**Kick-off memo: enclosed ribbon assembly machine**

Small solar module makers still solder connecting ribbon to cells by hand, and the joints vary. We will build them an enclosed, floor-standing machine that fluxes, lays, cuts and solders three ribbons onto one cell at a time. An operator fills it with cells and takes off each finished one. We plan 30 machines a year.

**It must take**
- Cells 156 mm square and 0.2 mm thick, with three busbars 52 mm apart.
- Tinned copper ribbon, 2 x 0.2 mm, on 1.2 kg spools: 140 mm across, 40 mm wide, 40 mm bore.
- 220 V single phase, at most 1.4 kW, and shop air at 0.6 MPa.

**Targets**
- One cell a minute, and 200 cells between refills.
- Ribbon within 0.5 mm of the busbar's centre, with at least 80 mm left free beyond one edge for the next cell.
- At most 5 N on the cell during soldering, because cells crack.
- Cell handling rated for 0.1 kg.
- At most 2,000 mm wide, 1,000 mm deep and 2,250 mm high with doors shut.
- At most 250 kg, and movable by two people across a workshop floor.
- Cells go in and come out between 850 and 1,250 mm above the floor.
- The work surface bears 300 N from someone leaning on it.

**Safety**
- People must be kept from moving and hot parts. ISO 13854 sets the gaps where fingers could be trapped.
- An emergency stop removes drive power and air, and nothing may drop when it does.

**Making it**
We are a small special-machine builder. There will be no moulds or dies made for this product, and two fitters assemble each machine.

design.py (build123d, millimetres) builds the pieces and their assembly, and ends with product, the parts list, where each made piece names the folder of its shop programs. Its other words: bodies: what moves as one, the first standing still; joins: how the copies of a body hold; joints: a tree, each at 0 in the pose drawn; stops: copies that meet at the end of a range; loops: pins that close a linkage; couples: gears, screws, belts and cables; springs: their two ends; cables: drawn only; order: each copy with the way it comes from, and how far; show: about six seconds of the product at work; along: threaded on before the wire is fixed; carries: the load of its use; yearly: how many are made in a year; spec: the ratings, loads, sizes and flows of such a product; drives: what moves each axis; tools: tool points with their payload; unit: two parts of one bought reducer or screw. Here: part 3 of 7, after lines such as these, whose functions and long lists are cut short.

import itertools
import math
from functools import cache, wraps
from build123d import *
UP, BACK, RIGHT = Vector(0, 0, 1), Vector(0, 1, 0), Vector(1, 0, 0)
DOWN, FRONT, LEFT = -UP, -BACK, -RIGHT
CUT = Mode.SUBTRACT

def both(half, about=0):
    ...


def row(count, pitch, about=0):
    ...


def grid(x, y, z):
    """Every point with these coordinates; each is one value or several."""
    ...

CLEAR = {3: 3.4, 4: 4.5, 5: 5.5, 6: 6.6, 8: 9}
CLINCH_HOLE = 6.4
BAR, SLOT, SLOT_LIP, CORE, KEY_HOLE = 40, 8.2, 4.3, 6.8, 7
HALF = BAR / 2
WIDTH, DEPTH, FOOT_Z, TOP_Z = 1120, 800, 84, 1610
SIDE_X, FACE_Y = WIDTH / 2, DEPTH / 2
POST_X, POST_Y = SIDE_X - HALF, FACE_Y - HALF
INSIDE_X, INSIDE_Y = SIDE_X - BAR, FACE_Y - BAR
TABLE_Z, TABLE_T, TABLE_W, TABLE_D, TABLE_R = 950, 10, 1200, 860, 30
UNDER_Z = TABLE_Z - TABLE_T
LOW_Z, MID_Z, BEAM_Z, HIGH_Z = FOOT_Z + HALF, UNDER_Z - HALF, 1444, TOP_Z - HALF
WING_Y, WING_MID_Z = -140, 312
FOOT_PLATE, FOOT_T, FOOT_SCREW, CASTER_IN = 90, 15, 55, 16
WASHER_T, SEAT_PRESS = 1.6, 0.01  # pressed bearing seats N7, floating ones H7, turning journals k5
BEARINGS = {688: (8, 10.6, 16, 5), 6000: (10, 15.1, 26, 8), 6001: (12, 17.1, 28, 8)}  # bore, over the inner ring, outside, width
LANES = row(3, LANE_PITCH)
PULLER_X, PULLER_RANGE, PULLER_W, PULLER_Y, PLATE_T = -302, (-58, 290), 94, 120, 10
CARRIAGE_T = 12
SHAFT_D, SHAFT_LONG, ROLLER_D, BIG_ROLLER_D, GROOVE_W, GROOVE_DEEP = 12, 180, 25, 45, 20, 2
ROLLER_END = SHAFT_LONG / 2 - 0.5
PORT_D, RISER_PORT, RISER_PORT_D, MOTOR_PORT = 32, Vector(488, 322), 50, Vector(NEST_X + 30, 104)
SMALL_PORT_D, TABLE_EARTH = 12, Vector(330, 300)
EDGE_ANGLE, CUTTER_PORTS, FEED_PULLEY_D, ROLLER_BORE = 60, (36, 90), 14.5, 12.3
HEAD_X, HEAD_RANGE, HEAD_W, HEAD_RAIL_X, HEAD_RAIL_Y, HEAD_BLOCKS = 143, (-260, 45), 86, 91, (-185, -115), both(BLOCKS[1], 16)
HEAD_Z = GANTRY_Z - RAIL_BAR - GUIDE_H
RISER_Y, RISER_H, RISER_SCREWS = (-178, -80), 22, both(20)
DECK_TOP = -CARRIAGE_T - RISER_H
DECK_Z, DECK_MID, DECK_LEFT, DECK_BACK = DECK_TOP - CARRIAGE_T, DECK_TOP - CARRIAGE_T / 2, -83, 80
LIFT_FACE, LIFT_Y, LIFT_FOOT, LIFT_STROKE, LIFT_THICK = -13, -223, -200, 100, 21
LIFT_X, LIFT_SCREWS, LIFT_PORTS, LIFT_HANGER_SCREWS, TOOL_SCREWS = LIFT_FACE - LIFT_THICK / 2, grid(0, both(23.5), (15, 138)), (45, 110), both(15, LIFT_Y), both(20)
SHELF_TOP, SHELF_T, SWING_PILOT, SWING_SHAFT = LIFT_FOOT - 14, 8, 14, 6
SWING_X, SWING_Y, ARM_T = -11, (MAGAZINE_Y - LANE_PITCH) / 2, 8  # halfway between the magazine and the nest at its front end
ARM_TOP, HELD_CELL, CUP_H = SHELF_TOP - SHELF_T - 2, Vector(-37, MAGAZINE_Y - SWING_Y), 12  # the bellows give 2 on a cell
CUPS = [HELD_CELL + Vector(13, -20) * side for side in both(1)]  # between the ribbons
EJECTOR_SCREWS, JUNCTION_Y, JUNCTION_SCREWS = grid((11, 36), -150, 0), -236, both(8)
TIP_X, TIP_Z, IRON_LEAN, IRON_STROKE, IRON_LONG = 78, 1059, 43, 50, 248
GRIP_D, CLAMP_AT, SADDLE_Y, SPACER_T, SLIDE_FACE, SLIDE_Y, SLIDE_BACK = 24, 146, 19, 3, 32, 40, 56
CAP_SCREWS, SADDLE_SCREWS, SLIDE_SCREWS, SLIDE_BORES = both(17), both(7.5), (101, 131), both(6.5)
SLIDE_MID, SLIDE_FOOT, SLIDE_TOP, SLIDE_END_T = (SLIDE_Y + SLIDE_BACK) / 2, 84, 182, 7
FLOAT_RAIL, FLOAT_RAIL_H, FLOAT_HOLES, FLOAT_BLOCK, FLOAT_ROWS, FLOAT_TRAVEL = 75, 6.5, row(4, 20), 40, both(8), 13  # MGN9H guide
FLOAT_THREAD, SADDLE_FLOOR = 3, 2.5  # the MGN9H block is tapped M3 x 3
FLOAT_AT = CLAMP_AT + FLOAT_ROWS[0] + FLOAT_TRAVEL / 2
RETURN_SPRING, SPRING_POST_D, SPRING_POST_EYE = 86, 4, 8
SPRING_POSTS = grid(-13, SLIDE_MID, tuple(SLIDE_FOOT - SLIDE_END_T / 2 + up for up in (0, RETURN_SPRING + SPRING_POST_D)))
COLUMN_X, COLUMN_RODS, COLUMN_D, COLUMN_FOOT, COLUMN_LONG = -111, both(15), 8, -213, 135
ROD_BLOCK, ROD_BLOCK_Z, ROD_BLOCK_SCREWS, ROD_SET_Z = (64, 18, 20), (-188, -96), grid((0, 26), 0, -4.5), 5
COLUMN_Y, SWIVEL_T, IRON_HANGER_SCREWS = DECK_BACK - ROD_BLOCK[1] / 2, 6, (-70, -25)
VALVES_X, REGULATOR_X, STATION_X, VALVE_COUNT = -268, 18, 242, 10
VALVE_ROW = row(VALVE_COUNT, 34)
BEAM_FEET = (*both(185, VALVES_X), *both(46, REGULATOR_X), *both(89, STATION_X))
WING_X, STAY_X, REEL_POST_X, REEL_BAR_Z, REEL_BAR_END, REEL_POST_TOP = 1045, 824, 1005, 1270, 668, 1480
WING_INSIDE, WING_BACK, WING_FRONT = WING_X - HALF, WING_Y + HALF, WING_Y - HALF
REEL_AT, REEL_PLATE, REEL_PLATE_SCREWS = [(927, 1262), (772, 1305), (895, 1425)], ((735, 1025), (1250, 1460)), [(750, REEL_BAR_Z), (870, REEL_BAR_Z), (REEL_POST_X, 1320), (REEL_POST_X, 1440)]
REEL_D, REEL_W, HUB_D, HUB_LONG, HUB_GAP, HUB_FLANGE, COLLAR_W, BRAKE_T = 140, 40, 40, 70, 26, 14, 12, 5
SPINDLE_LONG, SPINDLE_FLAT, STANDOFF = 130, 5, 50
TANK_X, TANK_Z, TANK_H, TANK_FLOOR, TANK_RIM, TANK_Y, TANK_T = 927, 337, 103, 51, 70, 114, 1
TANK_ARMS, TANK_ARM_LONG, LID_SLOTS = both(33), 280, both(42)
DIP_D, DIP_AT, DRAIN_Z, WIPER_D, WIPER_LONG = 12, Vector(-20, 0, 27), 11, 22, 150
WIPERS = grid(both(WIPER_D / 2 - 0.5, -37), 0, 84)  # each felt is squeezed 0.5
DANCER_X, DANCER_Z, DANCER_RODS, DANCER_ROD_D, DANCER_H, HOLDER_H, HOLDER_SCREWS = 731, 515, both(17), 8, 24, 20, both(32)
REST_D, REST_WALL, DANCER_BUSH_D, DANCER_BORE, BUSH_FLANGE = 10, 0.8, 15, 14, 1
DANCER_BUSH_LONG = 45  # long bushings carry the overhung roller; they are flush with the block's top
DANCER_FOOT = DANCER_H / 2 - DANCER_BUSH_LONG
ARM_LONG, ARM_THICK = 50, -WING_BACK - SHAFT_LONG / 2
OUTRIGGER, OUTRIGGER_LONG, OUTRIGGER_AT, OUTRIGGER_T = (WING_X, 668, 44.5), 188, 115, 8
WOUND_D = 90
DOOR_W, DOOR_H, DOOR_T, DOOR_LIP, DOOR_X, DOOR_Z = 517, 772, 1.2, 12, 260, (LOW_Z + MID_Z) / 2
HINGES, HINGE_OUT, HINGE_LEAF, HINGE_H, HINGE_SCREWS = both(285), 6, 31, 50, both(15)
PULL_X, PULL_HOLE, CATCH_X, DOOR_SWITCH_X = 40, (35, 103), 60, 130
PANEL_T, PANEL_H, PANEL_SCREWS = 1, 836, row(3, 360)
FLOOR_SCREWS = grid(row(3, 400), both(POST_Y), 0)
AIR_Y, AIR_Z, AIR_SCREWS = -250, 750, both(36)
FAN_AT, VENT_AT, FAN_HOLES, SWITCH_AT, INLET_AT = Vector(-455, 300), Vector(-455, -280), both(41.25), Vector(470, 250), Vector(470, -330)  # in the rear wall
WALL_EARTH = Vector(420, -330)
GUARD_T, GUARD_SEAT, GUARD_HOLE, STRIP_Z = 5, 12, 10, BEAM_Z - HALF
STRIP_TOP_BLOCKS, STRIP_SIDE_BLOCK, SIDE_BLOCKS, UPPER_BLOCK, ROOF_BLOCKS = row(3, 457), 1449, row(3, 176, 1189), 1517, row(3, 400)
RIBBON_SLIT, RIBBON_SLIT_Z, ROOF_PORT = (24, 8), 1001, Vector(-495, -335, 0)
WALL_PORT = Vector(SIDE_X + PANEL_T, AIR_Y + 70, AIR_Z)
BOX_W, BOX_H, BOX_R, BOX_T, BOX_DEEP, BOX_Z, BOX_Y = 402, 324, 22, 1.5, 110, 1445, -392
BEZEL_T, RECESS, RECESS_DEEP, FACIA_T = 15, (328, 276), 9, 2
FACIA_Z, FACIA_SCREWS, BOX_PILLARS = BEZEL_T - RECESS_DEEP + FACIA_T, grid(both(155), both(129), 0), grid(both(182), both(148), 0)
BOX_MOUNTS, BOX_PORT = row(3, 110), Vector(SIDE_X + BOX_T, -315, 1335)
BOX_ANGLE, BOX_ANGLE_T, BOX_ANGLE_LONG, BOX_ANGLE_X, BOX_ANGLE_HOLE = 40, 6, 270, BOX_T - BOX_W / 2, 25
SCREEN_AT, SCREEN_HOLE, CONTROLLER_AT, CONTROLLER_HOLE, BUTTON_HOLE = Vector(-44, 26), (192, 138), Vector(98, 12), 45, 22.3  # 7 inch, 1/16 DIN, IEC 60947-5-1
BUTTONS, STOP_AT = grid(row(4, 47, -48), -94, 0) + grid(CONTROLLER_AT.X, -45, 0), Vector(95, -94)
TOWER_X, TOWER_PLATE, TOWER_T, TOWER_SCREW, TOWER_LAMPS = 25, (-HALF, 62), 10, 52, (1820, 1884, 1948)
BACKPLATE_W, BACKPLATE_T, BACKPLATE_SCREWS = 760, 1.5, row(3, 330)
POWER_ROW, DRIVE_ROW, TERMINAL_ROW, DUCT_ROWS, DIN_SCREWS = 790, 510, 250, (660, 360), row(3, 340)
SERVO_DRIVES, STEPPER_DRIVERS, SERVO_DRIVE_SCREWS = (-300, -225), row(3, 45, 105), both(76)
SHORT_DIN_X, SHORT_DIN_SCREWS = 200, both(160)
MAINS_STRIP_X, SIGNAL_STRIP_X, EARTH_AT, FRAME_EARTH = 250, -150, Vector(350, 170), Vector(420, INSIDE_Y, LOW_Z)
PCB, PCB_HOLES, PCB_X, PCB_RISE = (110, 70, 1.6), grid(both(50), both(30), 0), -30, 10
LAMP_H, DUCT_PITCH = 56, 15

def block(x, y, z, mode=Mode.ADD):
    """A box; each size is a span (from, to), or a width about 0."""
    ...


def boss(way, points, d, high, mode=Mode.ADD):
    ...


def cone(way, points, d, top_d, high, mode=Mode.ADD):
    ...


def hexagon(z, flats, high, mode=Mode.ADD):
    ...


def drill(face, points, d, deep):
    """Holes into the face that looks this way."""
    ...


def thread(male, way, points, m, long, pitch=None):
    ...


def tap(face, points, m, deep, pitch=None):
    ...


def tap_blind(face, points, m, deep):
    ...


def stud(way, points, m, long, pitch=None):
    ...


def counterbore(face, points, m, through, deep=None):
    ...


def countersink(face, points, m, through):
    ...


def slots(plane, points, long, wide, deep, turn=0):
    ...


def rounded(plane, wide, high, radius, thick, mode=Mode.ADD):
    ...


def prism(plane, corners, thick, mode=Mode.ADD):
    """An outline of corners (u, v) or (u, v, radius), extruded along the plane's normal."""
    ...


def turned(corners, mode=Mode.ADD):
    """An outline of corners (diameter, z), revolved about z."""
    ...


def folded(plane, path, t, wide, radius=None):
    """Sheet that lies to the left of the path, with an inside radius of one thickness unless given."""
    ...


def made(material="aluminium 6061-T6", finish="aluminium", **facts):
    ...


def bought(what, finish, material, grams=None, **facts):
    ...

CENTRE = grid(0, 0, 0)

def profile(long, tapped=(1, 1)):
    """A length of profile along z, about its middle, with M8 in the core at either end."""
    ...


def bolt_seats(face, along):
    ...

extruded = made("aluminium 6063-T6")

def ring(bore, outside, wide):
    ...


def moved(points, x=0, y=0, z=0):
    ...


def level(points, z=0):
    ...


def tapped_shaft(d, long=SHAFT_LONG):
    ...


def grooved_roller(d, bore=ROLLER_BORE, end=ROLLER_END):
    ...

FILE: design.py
@made()
def make_head_riser():
    with BuildPart() as p:
        block(HEAD_W, 20, (0, RISER_H))
        drill(DOWN, grid(RISER_SCREWS, 0, 0), CLEAR[6], RISER_H)
    return p.part


@made()
def make_head_deck():
    half, right = CARRIAGE_T / 2, HEAD_W / 2
    with BuildPart() as p:
        prism(Plane.XY.offset(-half), [(DECK_LEFT, -252), (LIFT_FACE, -252), (LIFT_FACE, -189, 6.5), (right, -189), (right, -68), (LIFT_FACE, -68, 10), (LIFT_FACE, DECK_BACK), (DECK_LEFT, DECK_BACK)], CARRIAGE_T)
        counterbore(DOWN, grid(RISER_SCREWS, RISER_Y, -half), 6, CARRIAGE_T, 5)
        tap(DOWN, level(EJECTOR_SCREWS, -half), 4, CARRIAGE_T)
        tap_blind(RIGHT, grid(LIFT_FACE, LIFT_HANGER_SCREWS, 0), 5, 12)
        tap_blind(LEFT, moved(grid(DECK_LEFT, JUNCTION_SCREWS, 0), y=JUNCTION_Y), 4, 10)
        tap_blind(BACK, grid(IRON_HANGER_SCREWS, DECK_BACK, 0), 5, 12)
    return p.part


@bought("vacuum ejector with check valve, vent valve (shut without current), filter and pressure switch, 24 V 80 mA", "#c4c4be plastic", "PBT-GF30", 110)
def make_ejector():
    with BuildPart() as p:
        block((3, 83), 22, (-46, 0))
        block((48, 76), (-13, 0), (-38, -18))
        boss(UP, grid((56, 70), 0, 0), 10, 14)
        counterbore(DOWN, grid(tuple(s.X for s in EJECTOR_SCREWS), 0, -46), 4, 46, 34)
    return p.part


@bought("tube junction block, eight ways, 4 mm", "#c8c0a8 plastic", "PBT-GF30", 45)
def make_tube_junction():
    with BuildPart() as p:
        block((-38, 0), 28, (-16, 6))
        boss(DOWN, grid((-31, -19), 0, -16), 10, 10)
        counterbore(LEFT, grid(-38, JUNCTION_SCREWS, 0), 4, 38, 26)
    return p.part


# ---------------------------------------------------------------- cell picker

LIFT_AIR = "twin-rod air cylinder, bore 16, stroke 100, with two 24 V reed switches and pilot check valve"
SWING_AIR = "rotary vane air actuator, size 20, with angle adjuster (two cushioned stops, set to 180 degrees) and two 24 V reed switches"


@made()
def make_lift_hanger():
    """Its origin is level with the cylinder's foot."""
    with BuildPart() as p:
        block((0, PLATE_T), 54, (-8, DECK_TOP - LIFT_FOOT - 0.5))
        tap(LEFT, LIFT_SCREWS, 4, PLATE_T)
        drill(LEFT, moved(grid(0, LIFT_HANGER_SCREWS, DECK_MID - LIFT_FOOT), y=-LIFT_Y), CLEAR[5], PLATE_T)
    return p.part


@bought(LIFT_AIR, "aluminium", "aluminium", 340)
def make_lift_cylinder():
    with BuildPart() as p:
        block(LIFT_THICK, 54, (0, 153))
        for y in both(12):
            block((-LIFT_THICK / 2, -9.3), both(2, y), (0, 153), CUT)
        drill(DOWN, grid(0, both(12), 0), 8.1, 25)
        drill(DOWN, grid(0, both(12), 25), 16, LIFT_STROKE + 10)
        drill(LEFT, moved(LIFT_SCREWS, -LIFT_THICK / 2), CLEAR[4], LIFT_THICK)
        tap(LEFT, grid(-LIFT_THICK / 2, 0, LIFT_PORTS), 5, 4.5)
    return p.part


@bought(LIFT_AIR, "steel", "steel", 140)
def make_lift_rods():
    with BuildPart() as p:
        block(20, 53, (-14, -6))
        boss(UP, grid(0, both(12), -6), 8, LIFT_STROKE + 31)
        boss(UP, grid(0, both(12), LIFT_STROKE + 25), 15.9, 10)
        tap(DOWN, grid(0, TOOL_SCREWS, -14), 4, 8)
    return p.part


def swing_screws(z):
    return [place.position + UP * z for place in PolarLocations(16, 3, 60)]


@made()
def make_swing_shelf():
    """About the swing axis."""
    x, y = LIFT_X - SWING_X, LIFT_Y - SWING_Y
    with BuildPart() as p:
        prism(Plane.XY, [(-23, y - 27, 2), (x + 10, y - 27, 2), (x + 10, -40, 8), (23, -15, 8), (23, 22, 10), (-23, 22, 10)], -SHELF_T)
        drill(UP, CENTRE, SWING_PILOT, SHELF_T)
        countersink(DOWN, swing_screws(-SHELF_T) + moved(grid(x, TOOL_SCREWS, -SHELF_T), y=y), 4, SHELF_T)
    return p.part


@bought(SWING_AIR, "aluminium", "aluminium", 130)
def make_swing_case():
    with BuildPart() as p:
        turned([(0, -3), (13.95, -3), (13.95, 0), (42, 0), (42, 29), (34, 29), (34, 58), (0, 58)])
        block((10, 22), 24, (10, 26))
        boss(UP, grid(0, both(11), 58), 5.5, 3)  # these screws lock the stops, which square the cell to magazine and nest
        turned([(0, -3), (6.1, -3), (6.1, 11.9), (20.2, 11.9), (20.2, 24.1), (0, 24.1)], CUT)
        tap(DOWN, swing_screws(0), 4, 9)
        tap(RIGHT, grid(22, both(6), 18), 5, 4.5)
    return p.part


@bought(SWING_AIR, "steel", "steel", 25)
def make_swing_vane():
    end = -SHELF_T - 2 - ARM_T
    with BuildPart() as p:
        turned([(0, end), (5, end), (5.98, end + 0.5), (5.98, 12), (20, 12), (20, 24), (0, 24)])
        block(6, (2.5, 3), (end, end + 10), CUT)
    return p.part


@made()
def make_picker_arm():
    near, far = CUPS
    with BuildPart() as p:
        prism(Plane.XY, [(near.X - 11, near.Y + 1, 8), (far.X - 3, far.Y - 12, 6), (far.X + 11, far.Y - 4, 6), (far.X + 2, near.Y, 20), (13, 11, 5), (-9, 11, 5)], -ARM_T)
        drill(UP, CENTRE, SWING_SHAFT, ARM_T)
        tap(BACK, grid(0, 11, -ARM_T / 2), 4, 10)
        tap(UP, CUPS, 5, ARM_T)
    return p.part


@bought("bellows suction cup 20, silicone, M5", "#d8d8d4 rubber", "silicone", 6)
def make_suction_cup():
    with BuildPart() as p:
        turned([(2, -4), (5, -4), (5, 0), (10, 0), (10, 2.5), (17, 5), (11, 7.5), (20, CUP_H), (18, CUP_H), (2, 7)])
        thread(True, DOWN, CENTRE, 5, 4)
    return p.part


# ---------------------------------------------------------------- soldering iron

IRON = "soldering iron for automatic machines, 36 V 150 W, with sensor and thermal cut-out"
IRON_AIR = "air slide-table cylinder, twin bore 8, stroke 50, with two 24 V reed switches"
FLOAT_GUIDE = "miniature linear guide MGN9H: rail 75 with one unsealed block"


@made()
def make_iron_hanger():
    """Its origin lies between the rods, level with the upper rod block."""
    top, right = DECK_TOP - ROD_BLOCK_Z[1], LIFT_FACE - COLUMN_X
    with BuildPart() as p:
        prism(Plane.XZ, [(-20, -15, 2), (right, -15, 2), (right, top, 2), (26, top, 2), (-20, 22, 5)], -PLATE_T)
        drill(FRONT, ROD_BLOCK_SCREWS + moved(grid(IRON_HANGER_SCREWS, 0, top - CARRIAGE_T / 2), -COLUMN_X), CLEAR[5], PLATE_T)
    return p.part


@made()
def make_rod_block():
    long, thick, high = ROD_BLOCK
    with BuildPart() as p:
        block(long, thick, high)
        drill(UP, grid(COLUMN_RODS, 0, high / 2), COLUMN_D, high)
        tap(FRONT, moved(ROD_BLOCK_SCREWS, y=-thick / 2), 5, thick)
        for face in (LEFT, RIGHT):
            tap(face, grid(face.X * long / 2, 0, ROD_SET_Z), 4, long / 2 - COLUMN_RODS[1])
    return p.part


@made("stainless steel 303", "steel")
def make_column_rod():
    with BuildPart() as p:
        boss(UP, CENTRE, COLUMN_D - 0.05, COLUMN_LONG)
        chamfer(p.edges().filter_by(GeomType.CIRCLE), 0.5)
    return p.part


def iron_place():
    """At the tip, with z up the handle."""
    return Pos(TIP_X, 0, TIP_Z) * Rot(0, -IRON_LEAN, 0)


def swivel_pivot():
    return Vector(HEAD_X + COLUMN_X, SLIDE_BACK, HEAD_Z + ROD_BLOCK_Z[0]) + ROD_BLOCK_SCREWS[0]


@made()
def make_swivel_plate():
    with BuildPart() as p:
        prism(Plane.XZ, [(-9, 12, 5), (36, 12, 4), (36, -12, 4), (0, -12, 6), (-12, -45, 5), (-23, -56, 5), (-56, -21, 5), (-45, -11, 5), (-25, -11, 6)], -SWIVEL_T)
        drill(FRONT, CENTRE, CLEAR[5], SWIVEL_T)
        with BuildSketch(Plane.XZ):  # ten degrees of setting each way
            SlotArc(Edge.make_circle(ROD_BLOCK_SCREWS[1].X, start_angle=-10, end_angle=10), CLEAR[5])
        extrude(amount=-SWIVEL_T, mode=CUT)
        drill(FRONT, [(iron_place() * Pos(0, SLIDE_BACK, s)).position - swivel_pivot() for s in SLIDE_SCREWS], CLEAR[4], SWIVEL_T)
    return p.part


@bought(IRON_AIR, "aluminium", "aluminium", 110)
def make_iron_slide():  # behind the grip
    with BuildPart() as p:
        block(26, (SLIDE_Y + 0.05, SLIDE_BACK), (SLIDE_FOOT, SLIDE_TOP))
        drill(DOWN, grid(SLIDE_BORES, SLIDE_MID, SLIDE_FOOT), 4.1, 20)
        drill(DOWN, grid(SLIDE_BORES, SLIDE_MID, SLIDE_FOOT + 20), 8, IRON_STROKE + 8)
        tap(BACK, grid(0, SLIDE_BACK, SLIDE_SCREWS), 4, 8)
        tap(UP, grid(SLIDE_BORES, SLIDE_MID, SLIDE_TOP), 5, 4.5)
        tap(LEFT, SPRING_POSTS[1:], 3, 6)
    return p.part


@bought(IRON_AIR, "aluminium", "aluminium", 75)
def make_iron_slide_table():
    with BuildPart() as p:
        block(26, (SLIDE_FACE, SLIDE_Y), (SLIDE_FOOT, SLIDE_TOP))
        block(26, (SLIDE_FACE, SLIDE_BACK - 2), (SLIDE_FOOT - SLIDE_END_T, SLIDE_FOOT))
        boss(UP, grid(SLIDE_BORES, SLIDE_MID, SLIDE_FOOT), 4, IRON_STROKE + 20)
        boss(UP, grid(SLIDE_BORES, SLIDE_MID, SLIDE_FOOT + IRON_STROKE + 20), 7.9, 8)
        tap(FRONT, moved(grid(0, SLIDE_FACE, FLOAT_HOLES), z=FLOAT_AT), 3, 7)
        tap(LEFT, SPRING_POSTS[:1], 3, 6)
    return p.part


@bought(FLOAT_GUIDE, "steel", "steel", 28)
def make_float_rail():
    """The slide runs to its stop and the iron rides up this rail, so only its own weight bears on the cell: 2 to 4 N."""
    with BuildPart() as p:
        block(FLOAT_RAIL, 9, (0, FLOAT_RAIL_H))
        drill(RIGHT, grid(FLOAT_RAIL / 2, both(5), 4.5), 2.5, FLOAT_RAIL)
        drill(UP, grid(FLOAT_HOLES, 0, FLOAT_RAIL_H), CLEAR[3], FLOAT_RAIL_H)
        drill(UP, grid(FLOAT_HOLES[1:3], 0, FLOAT_RAIL_H), 6, 3.5)  # the end screws stand proud, as stops
    return p.part


@bought(FLOAT_GUIDE, "steel", "steel", 26)
def make_float_block():
    high = SLIDE_FACE - SADDLE_Y - SPACER_T
    with BuildPart() as p:
        block(FLOAT_BLOCK, 20, (2, high))
        block(FLOAT_BLOCK, 9.1, (0, FLOAT_RAIL_H + 0.05), CUT)
        boss(RIGHT, grid(-FLOAT_BLOCK / 2, both(5), 4.5), 2.4, FLOAT_BLOCK)
        tap(UP, grid(FLOAT_ROWS, SADDLE_SCREWS, high), 3, FLOAT_THREAD)
    return p.part


@bought("spring anchor post 4 x 11 with eye, stud M3", "steel", "stainless steel 304")
def make_spring_post():
    with BuildPart() as p:
        hexagon(0, 5.5, 2)
        boss(UP, CENTRE, SPRING_POST_D, SPRING_POST_EYE + 3)
        drill(RIGHT, grid(SPRING_POST_D / 2, 0, SPRING_POST_EYE), 1.6, SPRING_POST_D)
        stud(DOWN, CENTRE, 3, 5)
    return p.part


@made("spring steel", "steel")
def make_return_spring():  # lifts the iron when the air is dumped: 16 N when down and 5 N when up, against 2.4 N of weight
    with BuildPart() as p:
        ring(9, 11, RETURN_SPRING)
    return p.part


@made("phenolic laminate", "#a08478 plastic")
def make_iron_spacer():
    with BuildPart() as p:
        block(26, 12, (0, SPACER_T))
        drill(DOWN, grid(SADDLE_SCREWS, 0, 0), CLEAR[3], SPACER_T)
    return p.part


@made()
def make_iron_saddle():
    with BuildPart() as p:
        block(46, (0.5, SADDLE_Y), 10)
        drill(UP, grid(0, 0, 5), GRIP_D, 10)
        counterbore(FRONT, grid(SADDLE_SCREWS, 0, 0), 3, SADDLE_Y, SADDLE_Y - SADDLE_FLOOR)
        tap(FRONT, grid(CAP_SCREWS, 0.5, 0), 4, SADDLE_Y)
    return p.part


@made()
def make_iron_cap():
    with BuildPart() as p:
        block(46, (-16, -0.5), 10)
        drill(UP, grid(0, 0, 5), GRIP_D, 10)
        drill(FRONT, grid(CAP_SCREWS, -16, 0), CLEAR[4], 16)
    return p.part


@bought(IRON, "black plastic", "bakelite", 110)
def make_iron_handle():
    with BuildPart() as p:
        turned([(0, 65), (22, 65), (24, 68), (24, 78), (20, 80), (20, 84), (29, 86), (29, 93), (26, 96), (28, 115), (25, 136), (GRIP_D, 138), (GRIP_D, 162), (22, 206), (17, 223), (13, 225), (9, IRON_LONG), (0, IRON_LONG)])
    return p.part


@bought(IRON, "#7d6e5c paint", "stainless steel 304", 55)
def make_iron_tip():
    with BuildPart() as p:
        turned([(0, 0), (2, 1), (7, 16), (7, 19), (14, 22), (19, 45), (19, 65), (0, 65)])
    return p.part


# ---------------------------------------------------------------- units on the front beam


def beam_foot(half):
    block(2 * half + 14, 30, (0, 4))
    drill(DOWN, grid(both(half), 0, 0), CLEAR[6], 4)


@bought("valve manifold, ten 5/2 solenoid valves 24 V 3 W, multi-pin plug", "black plastic", "aluminium", 2600)
def make_valve_bank():
    with BuildPart() as p:
        beam_foot(BEAM_FEET[1] - VALVES_X)
        block(354, (-30, 50), (0, 30))
        for x in VALVE_ROW:
            block(both(15, x), (-28, 48), (30, 62))
            block(both(12, x), (-26, 4), (62, 90))
        boss(FRONT, grid(VALVE_ROW, -28, 44), 6, 2)
    return p.part


@bought("precision air regulator with gauge, 0.01 to 0.4 MPa", "#9a8a70 paint", "zinc", 380)
def make_iron_regulator():
    with BuildPart() as p:
        beam_foot(BEAM_FEET[3] - REGULATOR_X)
        prism(Plane.XZ.offset(-20), [(-37, 0), (37, 0), (37, 106, 36), (-37, 106, 36)], 40)
        boss(FRONT, grid(0, -20, 66), 42, 10)
        boss(FRONT, grid(0, -30, 66), 12, 6)
    return p.part


@bought("soldering station, 220 V 150 W in, 36 V out", "dark grey paint", "steel", 1500)
def make_soldering_station():
    with BuildPart() as p:
        beam_foot(BEAM_FEET[5] - STATION_X)
        block(160, (-30, 90), (0, 48))
        block((-60, -10), (-31, 0), (18, 38))
    return p.part


# ---------------------------------------------------------------- side frame


@extruded
def make_wing_rail():
    with BuildPart() as p:
        profile(WING_INSIDE - SIDE_X, (1, 0))
    return p.part


@extruded
def make_wing_post():
    with BuildPart() as p:
        profile(UNDER_Z - FOOT_Z, (0, 1))
    return p.part


@extruded
def make_reel_stay():
    long = REEL_BAR_Z - HALF - UNDER_Z
    with BuildPart() as p:
        profile(long, (0, 0))
        bolt_seats(FRONT, both(long / 2 - 16))
    return p.part


@extruded
def make_reel_post():
    with BuildPart() as p:
        profile(REEL_POST_TOP - UNDER_Z, (0, 0))
    return p.part


@extruded
def make_reel_bar():
    with BuildPart() as p:
        profile(REEL_POST_X - HALF - REEL_BAR_END, (0, 0))
    return p.part


@extruded
def make_tank_arm():
    with BuildPart() as p:
        profile(TANK_ARM_LONG, (1, 0))
    return p.part


@extruded
def make_tank_rail():
    with BuildPart() as p:
        profile(WING_INSIDE - SIDE_X, (1, 0))
        drill(BACK, moved(grid(0, HALF, TANK_ARMS), z=TANK_X - (WING_INSIDE + SIDE_X) / 2), KEY_HOLE, BAR)
    return p.part

@bought("thread reducer M8 to M6", "zinc steel", "steel")
def make_thread_reducer():
    with BuildPart() as p:
        stud(DOWN, CENTRE, 8, 14)
        tap(UP, CENTRE, 6, 14)
    return p.part




@made()
def make_reel_plate():
    x, z = REEL_AT[0]
    with BuildPart() as p:
        block(tuple(v - x for v in REEL_PLATE[0]), tuple(v - z for v in REEL_PLATE[1]), (-PLATE_T, 0))
        countersink(UP, [Vector(a - x, b - z) for a, b in REEL_AT[:1]], 6, PLATE_T)
        drill(UP, [Vector(a - x, b - z) for a, b in REEL_PLATE_SCREWS + REEL_AT[1:]], CLEAR[6], PLATE_T)
    return p.part


@made()
def make_reel_standoff():
    with BuildPart() as p:
        ring(CLEAR[6], 25, STANDOFF)
    return p.part


@made("stainless steel 303", "steel")
def make_reel_spindle():
    with BuildPart() as p:
        tapped_shaft(SHAFT_D - 0.04, SPINDLE_LONG)  # ground e7: the bearings slide on
        block((SPINDLE_FLAT, SHAFT_D), SHAFT_D, (HUB_GAP + HUB_LONG - 1 - SPINDLE_LONG / 2, SPINDLE_LONG), CUT)  # keeps the brake disc from turning
    return p.part


@made()
def make_reel_spacer():
    with BuildPart() as p:
        ring(SHAFT_D + 0.1, 16, HUB_GAP)
    return p.part


@made()
def make_reel_hub():
    seat, wide = BEARINGS[6001][2] - SEAT_PRESS, BEARINGS[6001][3]
    with BuildPart() as p:
        turned([(seat + 1, 0), (54, 0), (54, HUB_FLANGE), (HUB_D - 0.1, HUB_FLANGE), (HUB_D - 0.1, HUB_LONG - 1), (HUB_D - 2.1, HUB_LONG), (seat + 1, HUB_LONG), (seat, HUB_LONG - 0.5),
                (seat, HUB_LONG - wide - 1), (24, HUB_LONG - wide - 1), (24, wide), (seat, wide), (seat, 0.5)])
    return p.part


@made()
def make_reel_collar():
    with BuildPart() as p:
        ring(HUB_D, 58, COLLAR_W)
        tap(RIGHT, grid(29, 0, COLLAR_W / 2), 6, 11)
    return p.part


@made("acetal (POM)", "white plastic")
def make_brake_disc():
    with BuildPart() as p:
        ring(SHAFT_D + 0.4, 38, BRAKE_T)
        block((SPINDLE_FLAT + 0.2, SHAFT_D), SHAFT_D, (0, BRAKE_T))
    return p.part


@made("spring steel", "steel")
def make_brake_spring():
    with BuildPart() as p:
        ring(14, 16.4, SPINDLE_LONG - HUB_GAP - HUB_LONG - BRAKE_T)
    return p.part


@bought("spool of tinned copper ribbon 2 x 0.2", "black plastic", "ABS", 1200, prop=True)
def make_ribbon_reel():
    with BuildPart() as p:
        turned([(HUB_D + 0.2, 0), (REEL_D, 0), (REEL_D, 5), (WOUND_D, 5), (WOUND_D, REEL_W - 5), (REEL_D, REEL_W - 5), (REEL_D, REEL_W), (HUB_D + 0.2, REEL_W)])
    return p.part


# ---------------------------------------------------------------- guide rollers and dancer


@made()
def make_roller_arm():
    with BuildPart() as p:
        with BuildSketch():
            with Locations((ARM_LONG / 2, 0)):
                RectangleRounded(ARM_LONG + 22, 22, 3)
        extrude(amount=-ARM_THICK)
        counterbore(DOWN, grid(0, 0, -ARM_THICK), 6, ARM_THICK, 20)
        counterbore(UP, grid(ARM_LONG, 0, 0), 6, ARM_THICK, 7)
    return p.part


@made("acetal (POM)", "#b8b8b4 plastic")
def make_turning_roller():
    with BuildPart() as p:
        grooved_roller(BIG_ROLLER_D)
    return p.part


@made("stainless steel 303", "steel")
def make_dancer_roller():
    with BuildPart() as p:
        grooved_roller(BIG_ROLLER_D, DANCER_BORE, ROLLER_END - BUSH_FLANGE)
    return p.part


@bought("flanged polymer plain bush 12 x 14 x 12", "white plastic", "acetal (POM)")
def make_roller_bush():
    bore, outside = SHAFT_D + 0.2, DANCER_BORE + 0.08
    with BuildPart() as p:
        turned([(bore, -11), (outside - 0.6, -11), (outside, -10), (outside, 0), (20, 0), (20, BUSH_FLANGE), (bore, BUSH_FLANGE)])
    return p.part


@made("structural steel S355", "black paint")
def make_outrigger():
    with BuildPart() as p:
        with BuildSketch():
            with Locations((OUTRIGGER_LONG / 2, 0)):
                SlotCenterToCenter(OUTRIGGER_LONG, 12)
            with Locations((0, 0), (OUTRIGGER_AT, 0)):
                Circle(11.5)
        extrude(amount=-OUTRIGGER_T)
        drill(UP, grid((0, OUTRIGGER_AT), 0, 0), CLEAR[6], OUTRIGGER_T)
    return p.part


@made()
def make_outrigger_spacer():
    with BuildPart() as p:
        ring(CLEAR[6], 20, ARM_THICK - OUTRIGGER_T)
    return p.part


@made()
def make_rod_holder():
    with BuildPart() as p:
        prism(Plane.XZ.offset(-10), [(-40, 0), (40, 0), (40, -10), (25, -10), (25, -HOLDER_H), (-25, -HOLDER_H), (-25, -10), (-40, -10)], 20)
        drill(UP, grid(DANCER_RODS, 0, 0), DANCER_ROD_D + 0.03, HOLDER_H)
        drill(UP, grid(HOLDER_SCREWS, 0, 0), CLEAR[6], 10)
        tap(FRONT, grid(DANCER_RODS, -10, -14), 4, 9)
    return p.part


@made("hardened shaft steel", "chrome")
def make_dancer_rod():
    """Its foot stands in the slot of the tank rail."""
    with BuildPart() as p:
        boss(DOWN, CENTRE, DANCER_ROD_D, MID_Z - WING_MID_Z - BAR + 8)
    return p.part


@made("stainless steel 304", "steel")
def make_dancer_rest():
    with BuildPart() as p:
        ring(REST_D - 2 * REST_WALL, REST_D, DANCER_Z + DANCER_FOOT - WING_MID_Z - HALF)
    return p.part


@bought("sealed long linear ball bushing LM8LUU, 8 x 15 x 45", "steel", "steel", 31)
def make_dancer_bush():
    with BuildPart() as p:
        ring(DANCER_ROD_D + 0.04, DANCER_BUSH_D, DANCER_BUSH_LONG)
    return p.part


@made()
def make_dancer_block():
    back = -WING_Y - SHAFT_LONG / 2
    with BuildPart() as p:
        block(56, (-10, back), DANCER_H)
        drill(UP, grid(DANCER_RODS, 0, DANCER_H / 2), DANCER_BUSH_D + 0.03, DANCER_H)  # for retaining compound
        counterbore(FRONT, grid(0, -10, 0), 6, back + 10, back - 13)
    return p.part


# ---------------------------------------------------------------- flux tank

stainless = made("stainless steel 304", "steel")


@stainless
def make_tank_trough():
    with BuildPart() as p:
        folded(Plane.XZ, [(-TANK_RIM, TANK_H - 1), (-TANK_FLOOR, 0), (TANK_FLOOR, 0), (TANK_RIM, TANK_H - 1)], TANK_T, 2 * TANK_Y)
    return p.part


def tank_wall(side):
    """With a foot that is folded outward; side is -1 for the one that stands turned round."""
    foot = WING_MID_Z + HALF - TANK_Z
    folded(Plane.YZ, [(-38, foot), (0, foot), (0, TANK_H)], TANK_T, 2 * TANK_RIM + 6)
    prism(Plane.XZ.offset(-1), [(-TANK_RIM - 2, TANK_H), (-TANK_FLOOR - 2, 0), (-TANK_FLOOR - 2, foot), (TANK_FLOOR + 2, foot), (TANK_FLOOR + 2, 0), (TANK_RIM + 2, TANK_H)], 40, Mode.INTERSECT)
    drill(DOWN, grid(TANK_ARMS, WING_Y + TANK_Y, foot), CLEAR[6], TANK_T)
    drill(BACK, [Vector(side * bar.X, 0, bar.Z) for bar in (DIP_AT, *WIPERS)], CLEAR[6], TANK_T)


@stainless
def make_tank_end():
    with BuildPart() as p:
        tank_wall(1)
    return p.part


@stainless
def make_drain_end():
    with BuildPart() as p:
        tank_wall(-1)
        drill(BACK, grid(0, 0, DRAIN_Z), CLEAR[8], TANK_T)
    return p.part


@bought("stainless drain cock, bulkhead M8 with PTFE face seal, barb for 6 mm hose", "steel", "stainless steel 316", 35)
def make_drain_cock():
    with BuildPart() as p:
        hexagon(0, 14, 22)
        boss(UP, grid(0, 0, 22), 7, 20)
        block((0, 16), 4, (5, 17))
        stud(DOWN, CENTRE, 8, 10)
        drill(DOWN, grid(0, 0, -10), 4, 18)
        drill(UP, grid(0, 0, 42), 4, 28)
    return p.part


@stainless
def make_dip_bar():  # one carries the roller that holds the ribbons under the flux, two the wipers
    with BuildPart() as p:
        tapped_shaft(DIP_D, 2 * TANK_Y)
    return p.part


@made("acetal (POM)", "white plastic")
def make_dip_spacer():
    with BuildPart() as p:
        ring(ROLLER_BORE, 18, TANK_Y - SHAFT_LONG / 2)
    return p.part


@bought("wool felt tube 12 x 22, cut to 150 mm", "#d8d4c8 plastic", "felt")
def make_wiper_felt():  # the surplus flux drips back into the tank
    with BuildPart() as p:
        ring(DIP_D - 0.4, WIPER_D, WIPER_LONG)
    return p.part


@stainless
def make_tank_lid():
    """Lipped all round, and the same either way round."""
    x, y = TANK_RIM + 3.5, TANK_Y + TANK_T + 1.5
    with BuildPart() as p:
        for plane, lip, half in ((Plane.YZ, y, x), (Plane.XZ, x, y)):
            folded(plane, [(-lip, -6), (-lip, 0), (lip, 0), (lip, -6)], TANK_T, 2 * half - 3 * TANK_T)
        slots(Plane.XY.offset(TANK_T), grid(LID_SLOTS, 0, 0), 2 * TANK_Y - 16, 26, TANK_T, 90)
    return p.part


@stainless
def make_lid_handle():
    with BuildPart() as p:
        folded(Plane.YZ, [(-70, 0), (-52, 0), (-40, 16), (40, 16), (52, 0), (70, 0)], TANK_T, 20)
    return p.part


# ---------------------------------------------------------------- cabinet

HINGE = "die-cast butt hinge 62 x 50 for 40 mm profile"
white_steel = made("steel DC01", "#e6e8e4 paint")


@white_steel
def make_door():
    """Its face on z = 0, its hinges toward +x; the left door is the same one turned over."""
    hinge = INSIDE_X - DOOR_X
    with BuildPart() as p:
        for plane, half, wide in ((Plane.XZ, DOOR_W / 2, DOOR_H), (Plane.YZ, DOOR_H / 2, DOOR_W)):
            folded(plane, [(half, -DOOR_LIP), (half, 0), (-half, 0), (-half, -DOOR_LIP)], DOOR_T, wide - 5 * DOOR_T)
        rounded(Plane((PULL_X - DOOR_X, 0, 0)), *PULL_HOLE, 1, -DOOR_T, CUT)
        for y in HINGES:
            drill(UP, moved(grid(hinge - HALF, HINGE_SCREWS, 0), y=y), CLINCH_HOLE, DOOR_T)
            drill(UP, moved(grid(hinge - BAR, HINGE_SCREWS, 0), y=y), CLEAR[5], DOOR_T)
    return p.part


def hinge_leaf(side):
    """On the frame's face; the pin runs along y."""
    block((side * (HINGE_OUT + 0.2), side * HINGE_LEAF), HINGE_H, (0, HINGE_OUT))
    countersink(UP, grid(side * HALF, HINGE_SCREWS, HINGE_OUT), 5, HINGE_OUT)


def knuckle(side, low, high):
    boss(BACK, grid(0, low, HINGE_OUT), 2 * HINGE_OUT - 0.4, high - low)
    block((0, side * 8), (low, high), (0.2, HINGE_OUT))


@bought(HINGE, "black paint", "zinc")
def make_frame_leaf():
    with BuildPart() as p:
        hinge_leaf(1)
        knuckle(1, -25, -12)
        knuckle(1, 12, 25)
        boss(BACK, grid(0, -25, HINGE_OUT), 5, HINGE_H)
    return p.part


@bought(HINGE, "black paint", "zinc")
def make_door_leaf():
    with BuildPart() as p:
        hinge_leaf(-1)
        knuckle(-1, -11.9, 11.9)
        drill(FRONT, grid(0, -25, HINGE_OUT), 5.1, HINGE_H)
    return p.part


def barbs(half_x, half_y, under):
    """Two catches behind a panel."""
    for side in both(1):
        prism(Plane.XZ.offset(-half_y), [(side * (half_x - 0.5), -under), (side * (half_x + 0.6), -under), (side * (half_x - 0.5), -under - 4)], 2 * half_y)


@bought("snap-in recessed pull 42 x 112", "#9fa8a4 plastic", "ABS")
def make_door_pull():
    wide, high = PULL_HOLE
    with BuildPart() as p:
        rounded(Plane.XY, 42, 112, 3, 2)
        rounded(Plane.XY, wide - 0.3, high - 0.3, 1.5, -20)
        barbs(wide / 2, 12, DOOR_T)
        rounded(Plane.XY.offset(2), wide - 3, high - 3, 1, -20.5, CUT)
    return p.part


@bought("magnetic door catch, 30 N", "black plastic", "PA6", 14)
def make_door_catch():
    with BuildPart() as p:
        block(40, (-7, 10), (-6, 0))
        block(40, (-7, -5), (-16, 0))
        block(40, (DOOR_T - HALF, -5), (-16, -6))
        drill(UP, CENTRE, CLEAR[5], 6)
    return p.part


@bought("inductive safety switch, two channels, 24 V 30 mA, senses the steel door at 4 mm", "yellow plastic", "PBT-GF30", 40)
def make_door_switch():
    with BuildPart() as p:
        block(26, (-7, 10), (-6, 0))
        block(26, (DOOR_T + 2 - HALF, -5), (-32, -5))
        drill(UP, CENTRE, CLEAR[5], 6)
    return p.part


def side_wall():
    """Seen from the right; x is the machine's y."""
    rounded(Plane.XY, DEPTH - 10, PANEL_H, 2, PANEL_T)
    drill(DOWN, grid(both(POST_Y), PANEL_SCREWS, 0), CLEAR[5], PANEL_T)


@white_steel
def make_left_wall():
    with BuildPart() as p:
        side_wall()
    return p.part


@white_steel
def make_right_wall():
    with BuildPart() as p:
        side_wall()
        for z in (LOW_Z, WING_MID_Z, MID_Z):
            rounded(Plane((WING_Y, z - DOOR_Z, 0)), BAR + 3, BAR + 3, 1, PANEL_T, CUT)
        drill(DOWN, moved(grid(AIR_SCREWS, AIR_Z - DOOR_Z, 0), AIR_Y), CLINCH_HOLE, PANEL_T)
        drill(DOWN, [Vector(WALL_PORT.Y, WALL_PORT.Z - DOOR_Z)], PORT_D, PANEL_T)
    return p.part


@white_steel
def make_rear_wall():
    """Seen from inside."""
    with BuildPart() as p:
        rounded(Plane.XY, WIDTH - 10, PANEL_H, 2, -PANEL_T)
        drill(UP, grid(both(POST_X), PANEL_SCREWS, 0), CLEAR[5], PANEL_T)
        for centre in (FAN_AT, VENT_AT):
            slots(Plane.XY, moved(grid(0, row(9, 8), 0), *centre), 66, 5, PANEL_T)
            drill(UP, moved(grid(FAN_HOLES, FAN_HOLES, 0), *centre), CLEAR[4], PANEL_T)
        drill(UP, [SWITCH_AT], BUTTON_HOLE, PANEL_T)
        drill(UP, [INLET_AT], 16.3, PANEL_T)
        drill(UP, [WALL_EARTH], CLEAR[5], PANEL_T)
    return p.part


@made("galvanised steel DX51D", "zinc steel")
def make_cabinet_floor():
    with BuildPart() as p:
        block(WIDTH - 10, DEPTH - 2 * FOOT_PLATE - 4, (0, PANEL_T))
        block(WIDTH - 2 * FOOT_PLATE - 4, DEPTH - 10, (0, PANEL_T))
        fillet(p.edges().filter_by(Axis.Z), 2)
        drill(DOWN, FLOOR_SCREWS, CLEAR[5], PANEL_T)
    return p.part


# ---------------------------------------------------------------- guards

amber, clear = made("acrylic", "#7a3c14 clear plastic"), made("acrylic", "clear")


@bought("twist-in panel clip block M5, slot 8", "zinc steel", "zinc")
def make_panel_block():
    """On the profile's face, with x along the slot; the panel lies on its +y side."""
    with BuildPart() as p:
        block(24, (-8, GUARD_SEAT), (0, 18))
        boss(DOWN, CENTRE, 8, SLOT_LIP)
        block(7.8, 16, (-SLOT_LIP - 3, -SLOT_LIP))
        tap(BACK, grid(0, GUARD_SEAT, GUARD_HOLE), 5, 12)
    return p.part


def pane(half, low, high, holes):
    """Between two heights above the floor, with its origin at the middle of its lower edge."""
    block(2 * half, (0, high - low), (0, GUARD_T))
    drill(DOWN, moved(holes, y=-low), CLEAR[6], GUARD_T)


@amber
def make_front_strip():
    with BuildPart() as p:
        pane(INSIDE_X - 0.6, STRIP_Z, HIGH_Z - HALF - 0.6, grid(STRIP_TOP_BLOCKS, HIGH_Z - HALF - GUARD_HOLE, 0) + grid(both(INSIDE_X - GUARD_HOLE), STRIP_SIDE_BLOCK, 0))
    return p.part


@amber
def make_side_strip():
    with BuildPart() as p:
        pane(INSIDE_Y - 0.6, BEAM_Z + HALF + 1, HIGH_Z - HALF - 1, grid(both(INSIDE_Y - GUARD_HOLE), UPPER_BLOCK, 0))
    return p.part


def side_guard():
    pane(INSIDE_Y - 0.6, TABLE_Z + 1, STRIP_Z - 0.6, grid(both(INSIDE_Y - GUARD_HOLE), SIDE_BLOCKS, 0) + grid(0, STRIP_Z - GUARD_HOLE, 0))


@clear
def make_left_guard():
    with BuildPart() as p:
        side_guard()
    return p.part


@clear
def make_right_guard():
    with BuildPart() as p:
        side_guard()
        slots(Plane.XY.offset(GUARD_T), grid(LANES, RIBBON_SLIT_Z - TABLE_Z - 1, 0), *RIBBON_SLIT, GUARD_T)  # too low for a hand
        drill(DOWN, grid(BOX_PORT.Y, BOX_PORT.Z - TABLE_Z - 1, 0), PORT_D, GUARD_T)
    return p.part


@clear
def make_rear_guard():
    with BuildPart() as p:
        pane(SIDE_X - 5, TABLE_Z + 1, HIGH_Z - HALF, grid(both(POST_X), (*SIDE_BLOCKS[::2], UPPER_BLOCK), 0))
    return p.part


@amber
def make_roof():
    with BuildPart() as p:
        block(2 * INSIDE_X - 2, 2 * INSIDE_Y - 1.2, (0, GUARD_T))
        drill(DOWN, grid(ROOF_BLOCKS, both(INSIDE_Y - GUARD_HOLE), 0), CLEAR[6], GUARD_T)
        drill(DOWN, [ROOF_PORT], SMALL_PORT_D, GUARD_T)
    return p.part


# ---------------------------------------------------------------- control box


@made(finish="#e6e8e4 paint")
def make_box_bezel():
    with BuildPart() as p:
        rounded(Plane.XY, BOX_W, BOX_H, BOX_R, BEZEL_T)
        rounded(Plane.XY.offset(BEZEL_T), *RECESS, 4.5, -RECESS_DEEP, CUT)
        rounded(Plane.XY, RECESS[0] - 16, RECESS[1] - 16, 30, BEZEL_T, CUT)
        tap(DOWN, FACIA_SCREWS, 4, BEZEL_T - RECESS_DEEP)
        tap_blind(DOWN, BOX_PILLARS, 5, 9)
        tap_blind(DOWN, grid(BOX_ANGLE_X + BOX_ANGLE_HOLE, BOX_MOUNTS, 0), 5, 9)
    return p.part


@made()
def make_box_angle():  # takes a blow on the stop button from the bezel to the post
    leg, t = BOX_ANGLE, BOX_ANGLE_T
    with BuildPart() as p:
        prism(Plane.YZ.offset(-BOX_ANGLE_LONG / 2), [(0, 0), (leg, 0), (leg, t), (t, t), (t, leg), (0, leg)], BOX_ANGLE_LONG)
        drill(DOWN, grid(BOX_MOUNTS, BOX_ANGLE_HOLE, 0), CLEAR[5], t)
        drill(FRONT, grid(BOX_MOUNTS, 0, -BOX_Y - POST_Y), CLEAR[6], t)
    return p.part


@white_steel
def make_box_shell():
    """One strip; the seam lies underneath."""
    x, y = BOX_W / 2, BOX_H / 2
    with BuildPart() as p:
        folded(Plane.XY.offset(-BOX_DEEP / 2), [(0.1, -y), (x, -y), (x, y), (-x, y), (-x, -y), (-0.1, -y)], BOX_T, BOX_DEEP, BOX_R - BOX_T)
        drill(LEFT, grid(-x, BOX_MOUNTS, BOX_Y + POST_Y), CLEAR[6], BOX_T)
        drill(LEFT, grid(-x, BOX_PORT.Z - BOX_Z, BOX_Y - BOX_PORT.Y), PORT_D, BOX_T)
    return p.part


@white_steel
def make_box_back():
    with BuildPart() as p:
        rounded(Plane.XY, BOX_W, BOX_H, BOX_R, -PANEL_T)
        drill(UP, BOX_PILLARS, CLEAR[5], PANEL_T)
    return p.part


@made("aluminium 5052-H32", "#dcded8 paint")
def make_box_facia():
    with BuildPart() as p:
        rounded(Plane.XY, RECESS[0] - 1, RECESS[1] - 1, 5, -FACIA_T)
        rounded(Plane(SCREEN_AT), *SCREEN_HOLE, 0.5, -FACIA_T, CUT)
        rounded(Plane(CONTROLLER_AT), CONTROLLER_HOLE, CONTROLLER_HOLE, 0.5, -FACIA_T, CUT)
        drill(UP, [*BUTTONS, STOP_AT], BUTTON_HOLE, FACIA_T)
        drill(UP, FACIA_SCREWS, CLEAR[4], FACIA_T)
    return p.part


@bought("hexagon spacer M5 x 110, male and female", "zinc steel", "steel")
def make_box_pillar():
    with BuildPart() as p:
        hexagon(0, 10, BOX_DEEP)
        stud(DOWN, CENTRE, 5, 8)
        tap(UP, grid(0, 0, BOX_DEEP), 5, 14)
    return p.part


SCREEN = "7 inch touch panel, 24 V 0.5 A, with spring clips"


@bought(SCREEN, "#2c2e30 plastic", "ABS", 520)
def make_screen_case():
    wide, high = SCREEN_HOLE
    with BuildPart() as p:
        rounded(Plane.XY, 202, 147, 3, 6)
        chamfer(p.edges().group_by(Axis.Z)[-1], 1.5)
        block(157, (-48, 46), (4, 6), CUT)
        rounded(Plane.XY, wide - 0.4, high - 0.4, 2, -32)
        block(wide - 3, high - 3, (-30.5, 0), CUT)
        barbs(wide / 2, 20, FACIA_T)
    return p.part


@bought(SCREEN, "#62666e plastic", "glass")
def make_screen_glass():
    with BuildPart() as p:
        block(157, (-48, 46), (4, 5))
    return p.part


@bought("temperature controller 48 x 48, 24 V, type K input, relay drive output, with spring clips", "black plastic", "PC", 110)
def make_temperature_controller():
    with BuildPart() as p:
        rounded(Plane.XY, 48, 48, 1.5, 6)
        block(40, (-6, 19), (5.5, 6), CUT)
        boss(UP, grid(row(4, 10), -15, 6), 7, 1)
        rounded(Plane.XY, CONTROLLER_HOLE - 0.4, CONTROLLER_HOLE - 0.4, 1, -64)
        block(CONTROLLER_HOLE - 3, CONTROLLER_HOLE - 3, (-62, 0), CUT)
        barbs(CONTROLLER_HOLE / 2, 8, FACIA_T)
    return p.part


def button_barrel(front):
    """A 22 mm barrel with its contact block; the panel's face is z = 0."""
    stud(DOWN, grid(0, 0, front), 22, 14 + front, 1)
    block(14, 14, (-44, -14))


@bought("{} push button 22 mm, 24 V 2 A", "{} plastic", "PC", 28, name="Button {}")
def make_button(colour):
    with BuildPart() as p:
        turned([(0, 1), (28, 1), (28, 9), (23, 10), (22, 12), (0, 12.5)])
        button_barrel(1)
    return p.part


@bought("emergency stop button 22 mm, 40 mm mushroom, two NC contacts, 24 V 2 A", "red plastic", "PC", 50)
def make_stop_button():
    with BuildPart() as p:
        turned([(0, 1), (29, 1), (29, 12), (22, 13), (22, 18), (40, 19), (40, 26), (32, 30), (0, 32)])
        button_barrel(1)
    return p.part


@bought("legend holder 30 x 45 for 22 mm buttons", "black plastic", "PC")
def make_legend_holder():
    with BuildPart() as p:
        prism(Plane.XY, [(-15, -15, 14), (15, -15, 14), (15, 30, 1), (-15, 30, 1)], 1)
        block(26, (17, 28), (1, 2))
        drill(DOWN, CENTRE, BUTTON_HOLE, 1)
    return p.part


@bought("yellow backing disc 60 for stop buttons", "yellow plastic", "PC")
def make_stop_disc():
    with BuildPart() as p:
        ring(BUTTON_HOLE, 60, 1)
    return p.part


@bought("ring nut M22 x 1", "black plastic", "PA6")
def make_ring_nut():
    with BuildPart() as p:
        boss(UP, CENTRE, 29, 6)
        tap(DOWN, CENTRE, 22, 6, 1)
    return p.part


# ---------------------------------------------------------------- tower light

TOWER = "tower light 50 mm, red, amber and green LED, 24 V 5 W, with buzzer and stem"


@made()
def make_tower_plate():
    with BuildPart() as p:
        block(TOWER_PLATE, BAR, (0, TOWER_T))
        drill(DOWN, CENTRE, CLEAR[8], TOWER_T)
        countersink(UP, grid(TOWER_SCREW, 0, TOWER_T), 5, TOWER_T)
        tap(DOWN, grid(TOWER_X, 0, 0), 8, TOWER_T)
    return p.part


@bought(TOWER, "#c8c8c0 plastic", "ABS", 240)
def make_tower_base():
    foot = TOP_Z + TOWER_T
    with BuildPart() as p:
        turned([(0, 0), (35, 0), (35, 4), (22, 14), (17, 26), (17, 82), (48, 82), (48, TOWER_LAMPS[0] - foot), (0, TOWER_LAMPS[0] - foot)])
        boss(UP, grid(0, 0, TOWER_LAMPS[0] - foot), 20, 190)
        boss(UP, grid(0, 0, tuple(z + LAMP_H - foot for z in TOWER_LAMPS)), 48, 8)
        cone(UP, grid(0, 0, TOWER_LAMPS[2] + LAMP_H + 8 - foot), 48, 36, 4)
        for z in (88, TOWER_LAMPS[0] - foot - 12):  # seams of the base's cap and collar
            turned([(47, z), (48, z), (48, z + 1), (47, z + 1)], CUT)
        with Locations((0, 0, TOWER_LAMPS[0] - foot - 32)), PolarLocations(24, 7, -135, 105):  # the buzzer's slots
            Box(5, 2.5, 26, mode=CUT)
        stud(DOWN, CENTRE, 8, TOWER_T - 1)
    return p.part


@bought(TOWER, "{} plastic", "PC", 25, name="Lamp {}")
def make_lamp(colour):
    with BuildPart() as p:
        ring(44, 48, LAMP_H)
    return p.part


# ---------------------------------------------------------------- air supply

AIR = "filter-regulator G1/4 with gauge, shut-off valve, 24 V dump valve, pressure switch and bracket"


@bought(AIR, "#b8b8b0 paint", "aluminium", 420)
def make_air_filter():
    with BuildPart() as p:
        block((0, 3), 90, 30)
        block((0, 36), 30, 20)
        block((34, 76), 42, (-26, 22))
        boss(DOWN, grid(55, 0, -26), 34, 72)
        boss(DOWN, grid(55, 0, -98), 10, 10)
        boss(FRONT, grid(55, -21, 0), 30, 14)
        boss(RIGHT, grid(76, 0, 0), 20, 36)
        boss(DOWN, grid(100, 0, 0), 16, 36)
        drill(LEFT, grid(0, AIR_SCREWS, 0), CLEAR[5], 3)
    return p.part


@bought(AIR, "black plastic", "PA6", 60)
def make_air_knob():
    with BuildPart() as p:
        turned([(0, 0), (42, 0), (42, 20), (34, 28), (34, 48), (37, 50), (36, 82), (0, 84)])
    return p.part


@bought(AIR, "red plastic", "PA6")
def make_air_lever():
    with BuildPart() as p:
        prism(Plane.XZ.offset(-6), [(-4, 0), (4, 0), (14, 62), (8, 63)], 12)
    return p.part


# ---------------------------------------------------------------- switchgear


def backplate_nuts():
    """Under the rails, the ducts and the servo drives."""
    rails = grid(DIN_SCREWS, (POWER_ROW, TERMINAL_ROW), 0) + moved(grid(SHORT_DIN_SCREWS, DRIVE_ROW, 0), SHORT_DIN_X)
    return rails, grid(DIN_SCREWS, DUCT_ROWS, 0), moved(grid(SERVO_DRIVES, SERVO_DRIVE_SCREWS, 0), y=DRIVE_ROW)


@made("galvanised steel DX51D", "zinc steel")
def make_backplate():
    with BuildPart() as p:
        rounded(Plane.XY, BACKPLATE_W, MID_Z - LOW_Z + 24, 3, -BACKPLATE_T)
        drill(UP, grid(BACKPLATE_SCREWS, both(MID_Z - DOOR_Z), 0), CLEAR[6], BACKPLATE_T)
        drill(UP, moved([*itertools.chain(*backplate_nuts()), EARTH_AT], y=-DOOR_Z), CLINCH_HOLE, BACKPLATE_T)
        drill(UP, moved(PCB_HOLES, PCB_X, DRIVE_ROW - DOOR_Z), CLEAR[3], BACKPLATE_T)
    return p.part


@made("FR4", "green plastic")
def make_valve_board():
    with BuildPart() as p:
        block(*PCB[:2], (0, PCB[2]))
        drill(DOWN, PCB_HOLES, 3.2, PCB[2])
    return p.part


@bought("hexagon spacer M3 x 10, male and female", "brass", "brass")
def make_board_pillar():
    with BuildPart() as p:
        hexagon(0, 5.5, PCB_RISE)
        stud(DOWN, CENTRE, 3, 6)
        tap(UP, grid(0, 0, PCB_RISE), 3, 7)
    return p.part


@bought("DIN rail TS 35 x 7.5, cut to {} mm", "zinc steel", "steel", name="Top-hat rail {}")
def make_din_rail(long, screws):
    half = [(13.5, 0), (13.5, 6.5), (17.5, 6.5), (17.5, 7.5), (12.5, 7.5), (12.5, 1)]
    with BuildPart() as p:
        prism(Plane.YZ.offset(-long / 2), half + [(-y, z) for y, z in reversed(half)], long)
        drill(DOWN, grid(screws, 0, 0), CLEAR[5], 1)
    return p.part


@bought("slotted wiring duct 36 x 40, cut to {} mm", "#8a8e94 plastic", "PVC", name="Wiring duct {}")
def make_wiring_duct(long, screws):
    with BuildPart() as p:
        block(long, 36, (0, 40))
        block(long, 33, (1.5, 40), CUT)
        with Locations(*grid(row(long // DUCT_PITCH - 1, DUCT_PITCH), 0, 22)):
            Box(9, 40, 28, mode=CUT)
        drill(DOWN, grid(screws, 0, 0), CLEAR[5], 1.5)
    return p.part


@bought("clip-on cover for wiring duct 36, cut to {} mm", "#8a8e94 plastic", "PVC", name="Duct cover {}", flexible=True)
def make_duct_cover(long):
    with BuildPart() as p:
        block(long, 38.4, (37, 41.2))
        block(long, 35.96, (37, 40), CUT)
    return p.part


def din_module(wide, high, deep, nose=45):
    """A housing that latches on a TS 35 rail, with a row of terminals above and below its nose."""
    block(wide, high, (4, deep - 22))
    block(wide, nose, (4, deep))
    block(wide, 35.1, (6.45, 7.5), CUT)
    block(wide, 33.8, (4, 7.5), CUT)
    block(wide, (-20.5, -18.7), (4, 22), CUT)
    drill(UP, grid(row(max(int(wide // 12), 1), 12), both(high / 2 - 8), deep - 22), 5, 4)


@bought("circuit breaker, two poles, 230 V C6, IP20", "white plastic", "PA6", 200)
def make_breaker():
    with BuildPart() as p:
        din_module(36, 82, 74)
        block(30, (0, 8), (74, 82))
    return p.part


@bought("residual-current circuit breaker RCBO, two poles, 230 V C6, 30 mA, IP20", "white plastic", "PA6", 220)
def make_residual_breaker():
    with BuildPart() as p:
        din_module(36, 82, 74)
        block(30, (0, 8), (74, 82))
        boss(UP, grid(8, -12, 74), 7, 2)  # test button
    return p.part


@bought("DIN rail fuse holder, two ways, 24 V, with fuses of 3 A and 6.3 A", "white plastic", "PA6", 60)
def make_fuse_holder():
    with BuildPart() as p:
        din_module(24, 78, 64)
    return p.part


@bought("contactor, three poles and a mirror contact, 230 V 12 A, coil 24 V, IP20", "dark grey plastic", "PA6", 330)
def make_contactor():
    with BuildPart() as p:
        din_module(45, 78, 90)
    return p.part


@bought("two-channel safety relay, 24 V, manual reset", "yellow plastic", "PA6", 180)
def make_safety_relay():
    with BuildPart() as p:
        din_module(22.5, 99, 114)
    return p.part


@bought("DIN rail power supply, 230 V to 24 V 10 A, 240 W", "aluminium", "aluminium", 900)
def make_power_supply():
    with BuildPart() as p:
        din_module(63, 125, 118, 90)
    return p.part


@bought("PLC, 24 V, 36 inputs, 24 outputs, five pulse channels", "dark grey plastic", "ABS", 700)
def make_logic_controller():
    with BuildPart() as p:
        din_module(220, 90, 86, 56)
    return p.part


@bought("solid-state relay with heat sink, 230 V 10 A, IP20", "black plastic", "PA6", 230)
def make_heater_relay():
    with BuildPart() as p:
        din_module(22.5, 98, 104)
    return p.part


@bought("stepper driver, 24 V 2.2 A, DIN rail", "black paint", "aluminium", 150)
def make_stepper_driver():
    with BuildPart() as p:
        din_module(26, 90, 68, 56)
    return p.part


@bought("row of spring terminals {} mm, 230 V 20 A, IP20, with fuse and earth terminals", "grey plastic", "PA6", name="Terminals {}")
def make_terminals(long):
    with BuildPart() as p:
        din_module(long, 60, 54, 16)
    return p.part


@bought("AC servo drive, 220 V 400 W, 2.8 A, 8.4 A peak, IP20, with safe torque off", "dark grey plastic", "ABS", 850)
def make_servo_drive():
    with BuildPart() as p:
        block(45, 168, (0, 4))
        block(45, 136, (0, 135))
        for y in (-42, -8, 26):
            block(16, both(12, y), (135, 143))
        drill(DOWN, grid(0, SERVO_DRIVE_SCREWS, 0), CLEAR[5], 4)
    return p.part


@bought("axial fan 92 x 25, 24 V 3 W", "black plastic", "PBT-GF30", 95)
def make_fan():
    with BuildPart() as p:
        rounded(Plane.XY, 92, 92, 4, 25)
        turned([(36, 0), (88, 0), (88, 25), (36, 25)], CUT)
        with Locations((0, 0, 12.5)), PolarLocations(31, 7):
            Box(29, 1.5, 22, rotation=(40, 0, 0))
        tap(DOWN, grid(FAN_HOLES, FAN_HOLES, 0), 4, 12)
    return p.part


@bought("air inlet filter 92 with mat", "black plastic", "ABS", 25)
def make_inlet_filter():
    with BuildPart() as p:
        rounded(Plane.XY, 92, 92, 4, 12)
        slots(Plane.XY.offset(12), grid(0, row(9, 8), 0), 70, 6, 12)
        tap(DOWN, grid(FAN_HOLES, FAN_HOLES, 0), 4, 12)
    return p.part


@bought("lockable main switch, two poles, 230 V 16 A, 22 mm mounting", "red plastic", "PC", 80)
def make_main_switch():
    with BuildPart() as p:
        rounded(Plane.XY, 48, 48, 4, 8)
        block(10, 40, (8, 28))
        button_barrel(0)
    return p.part
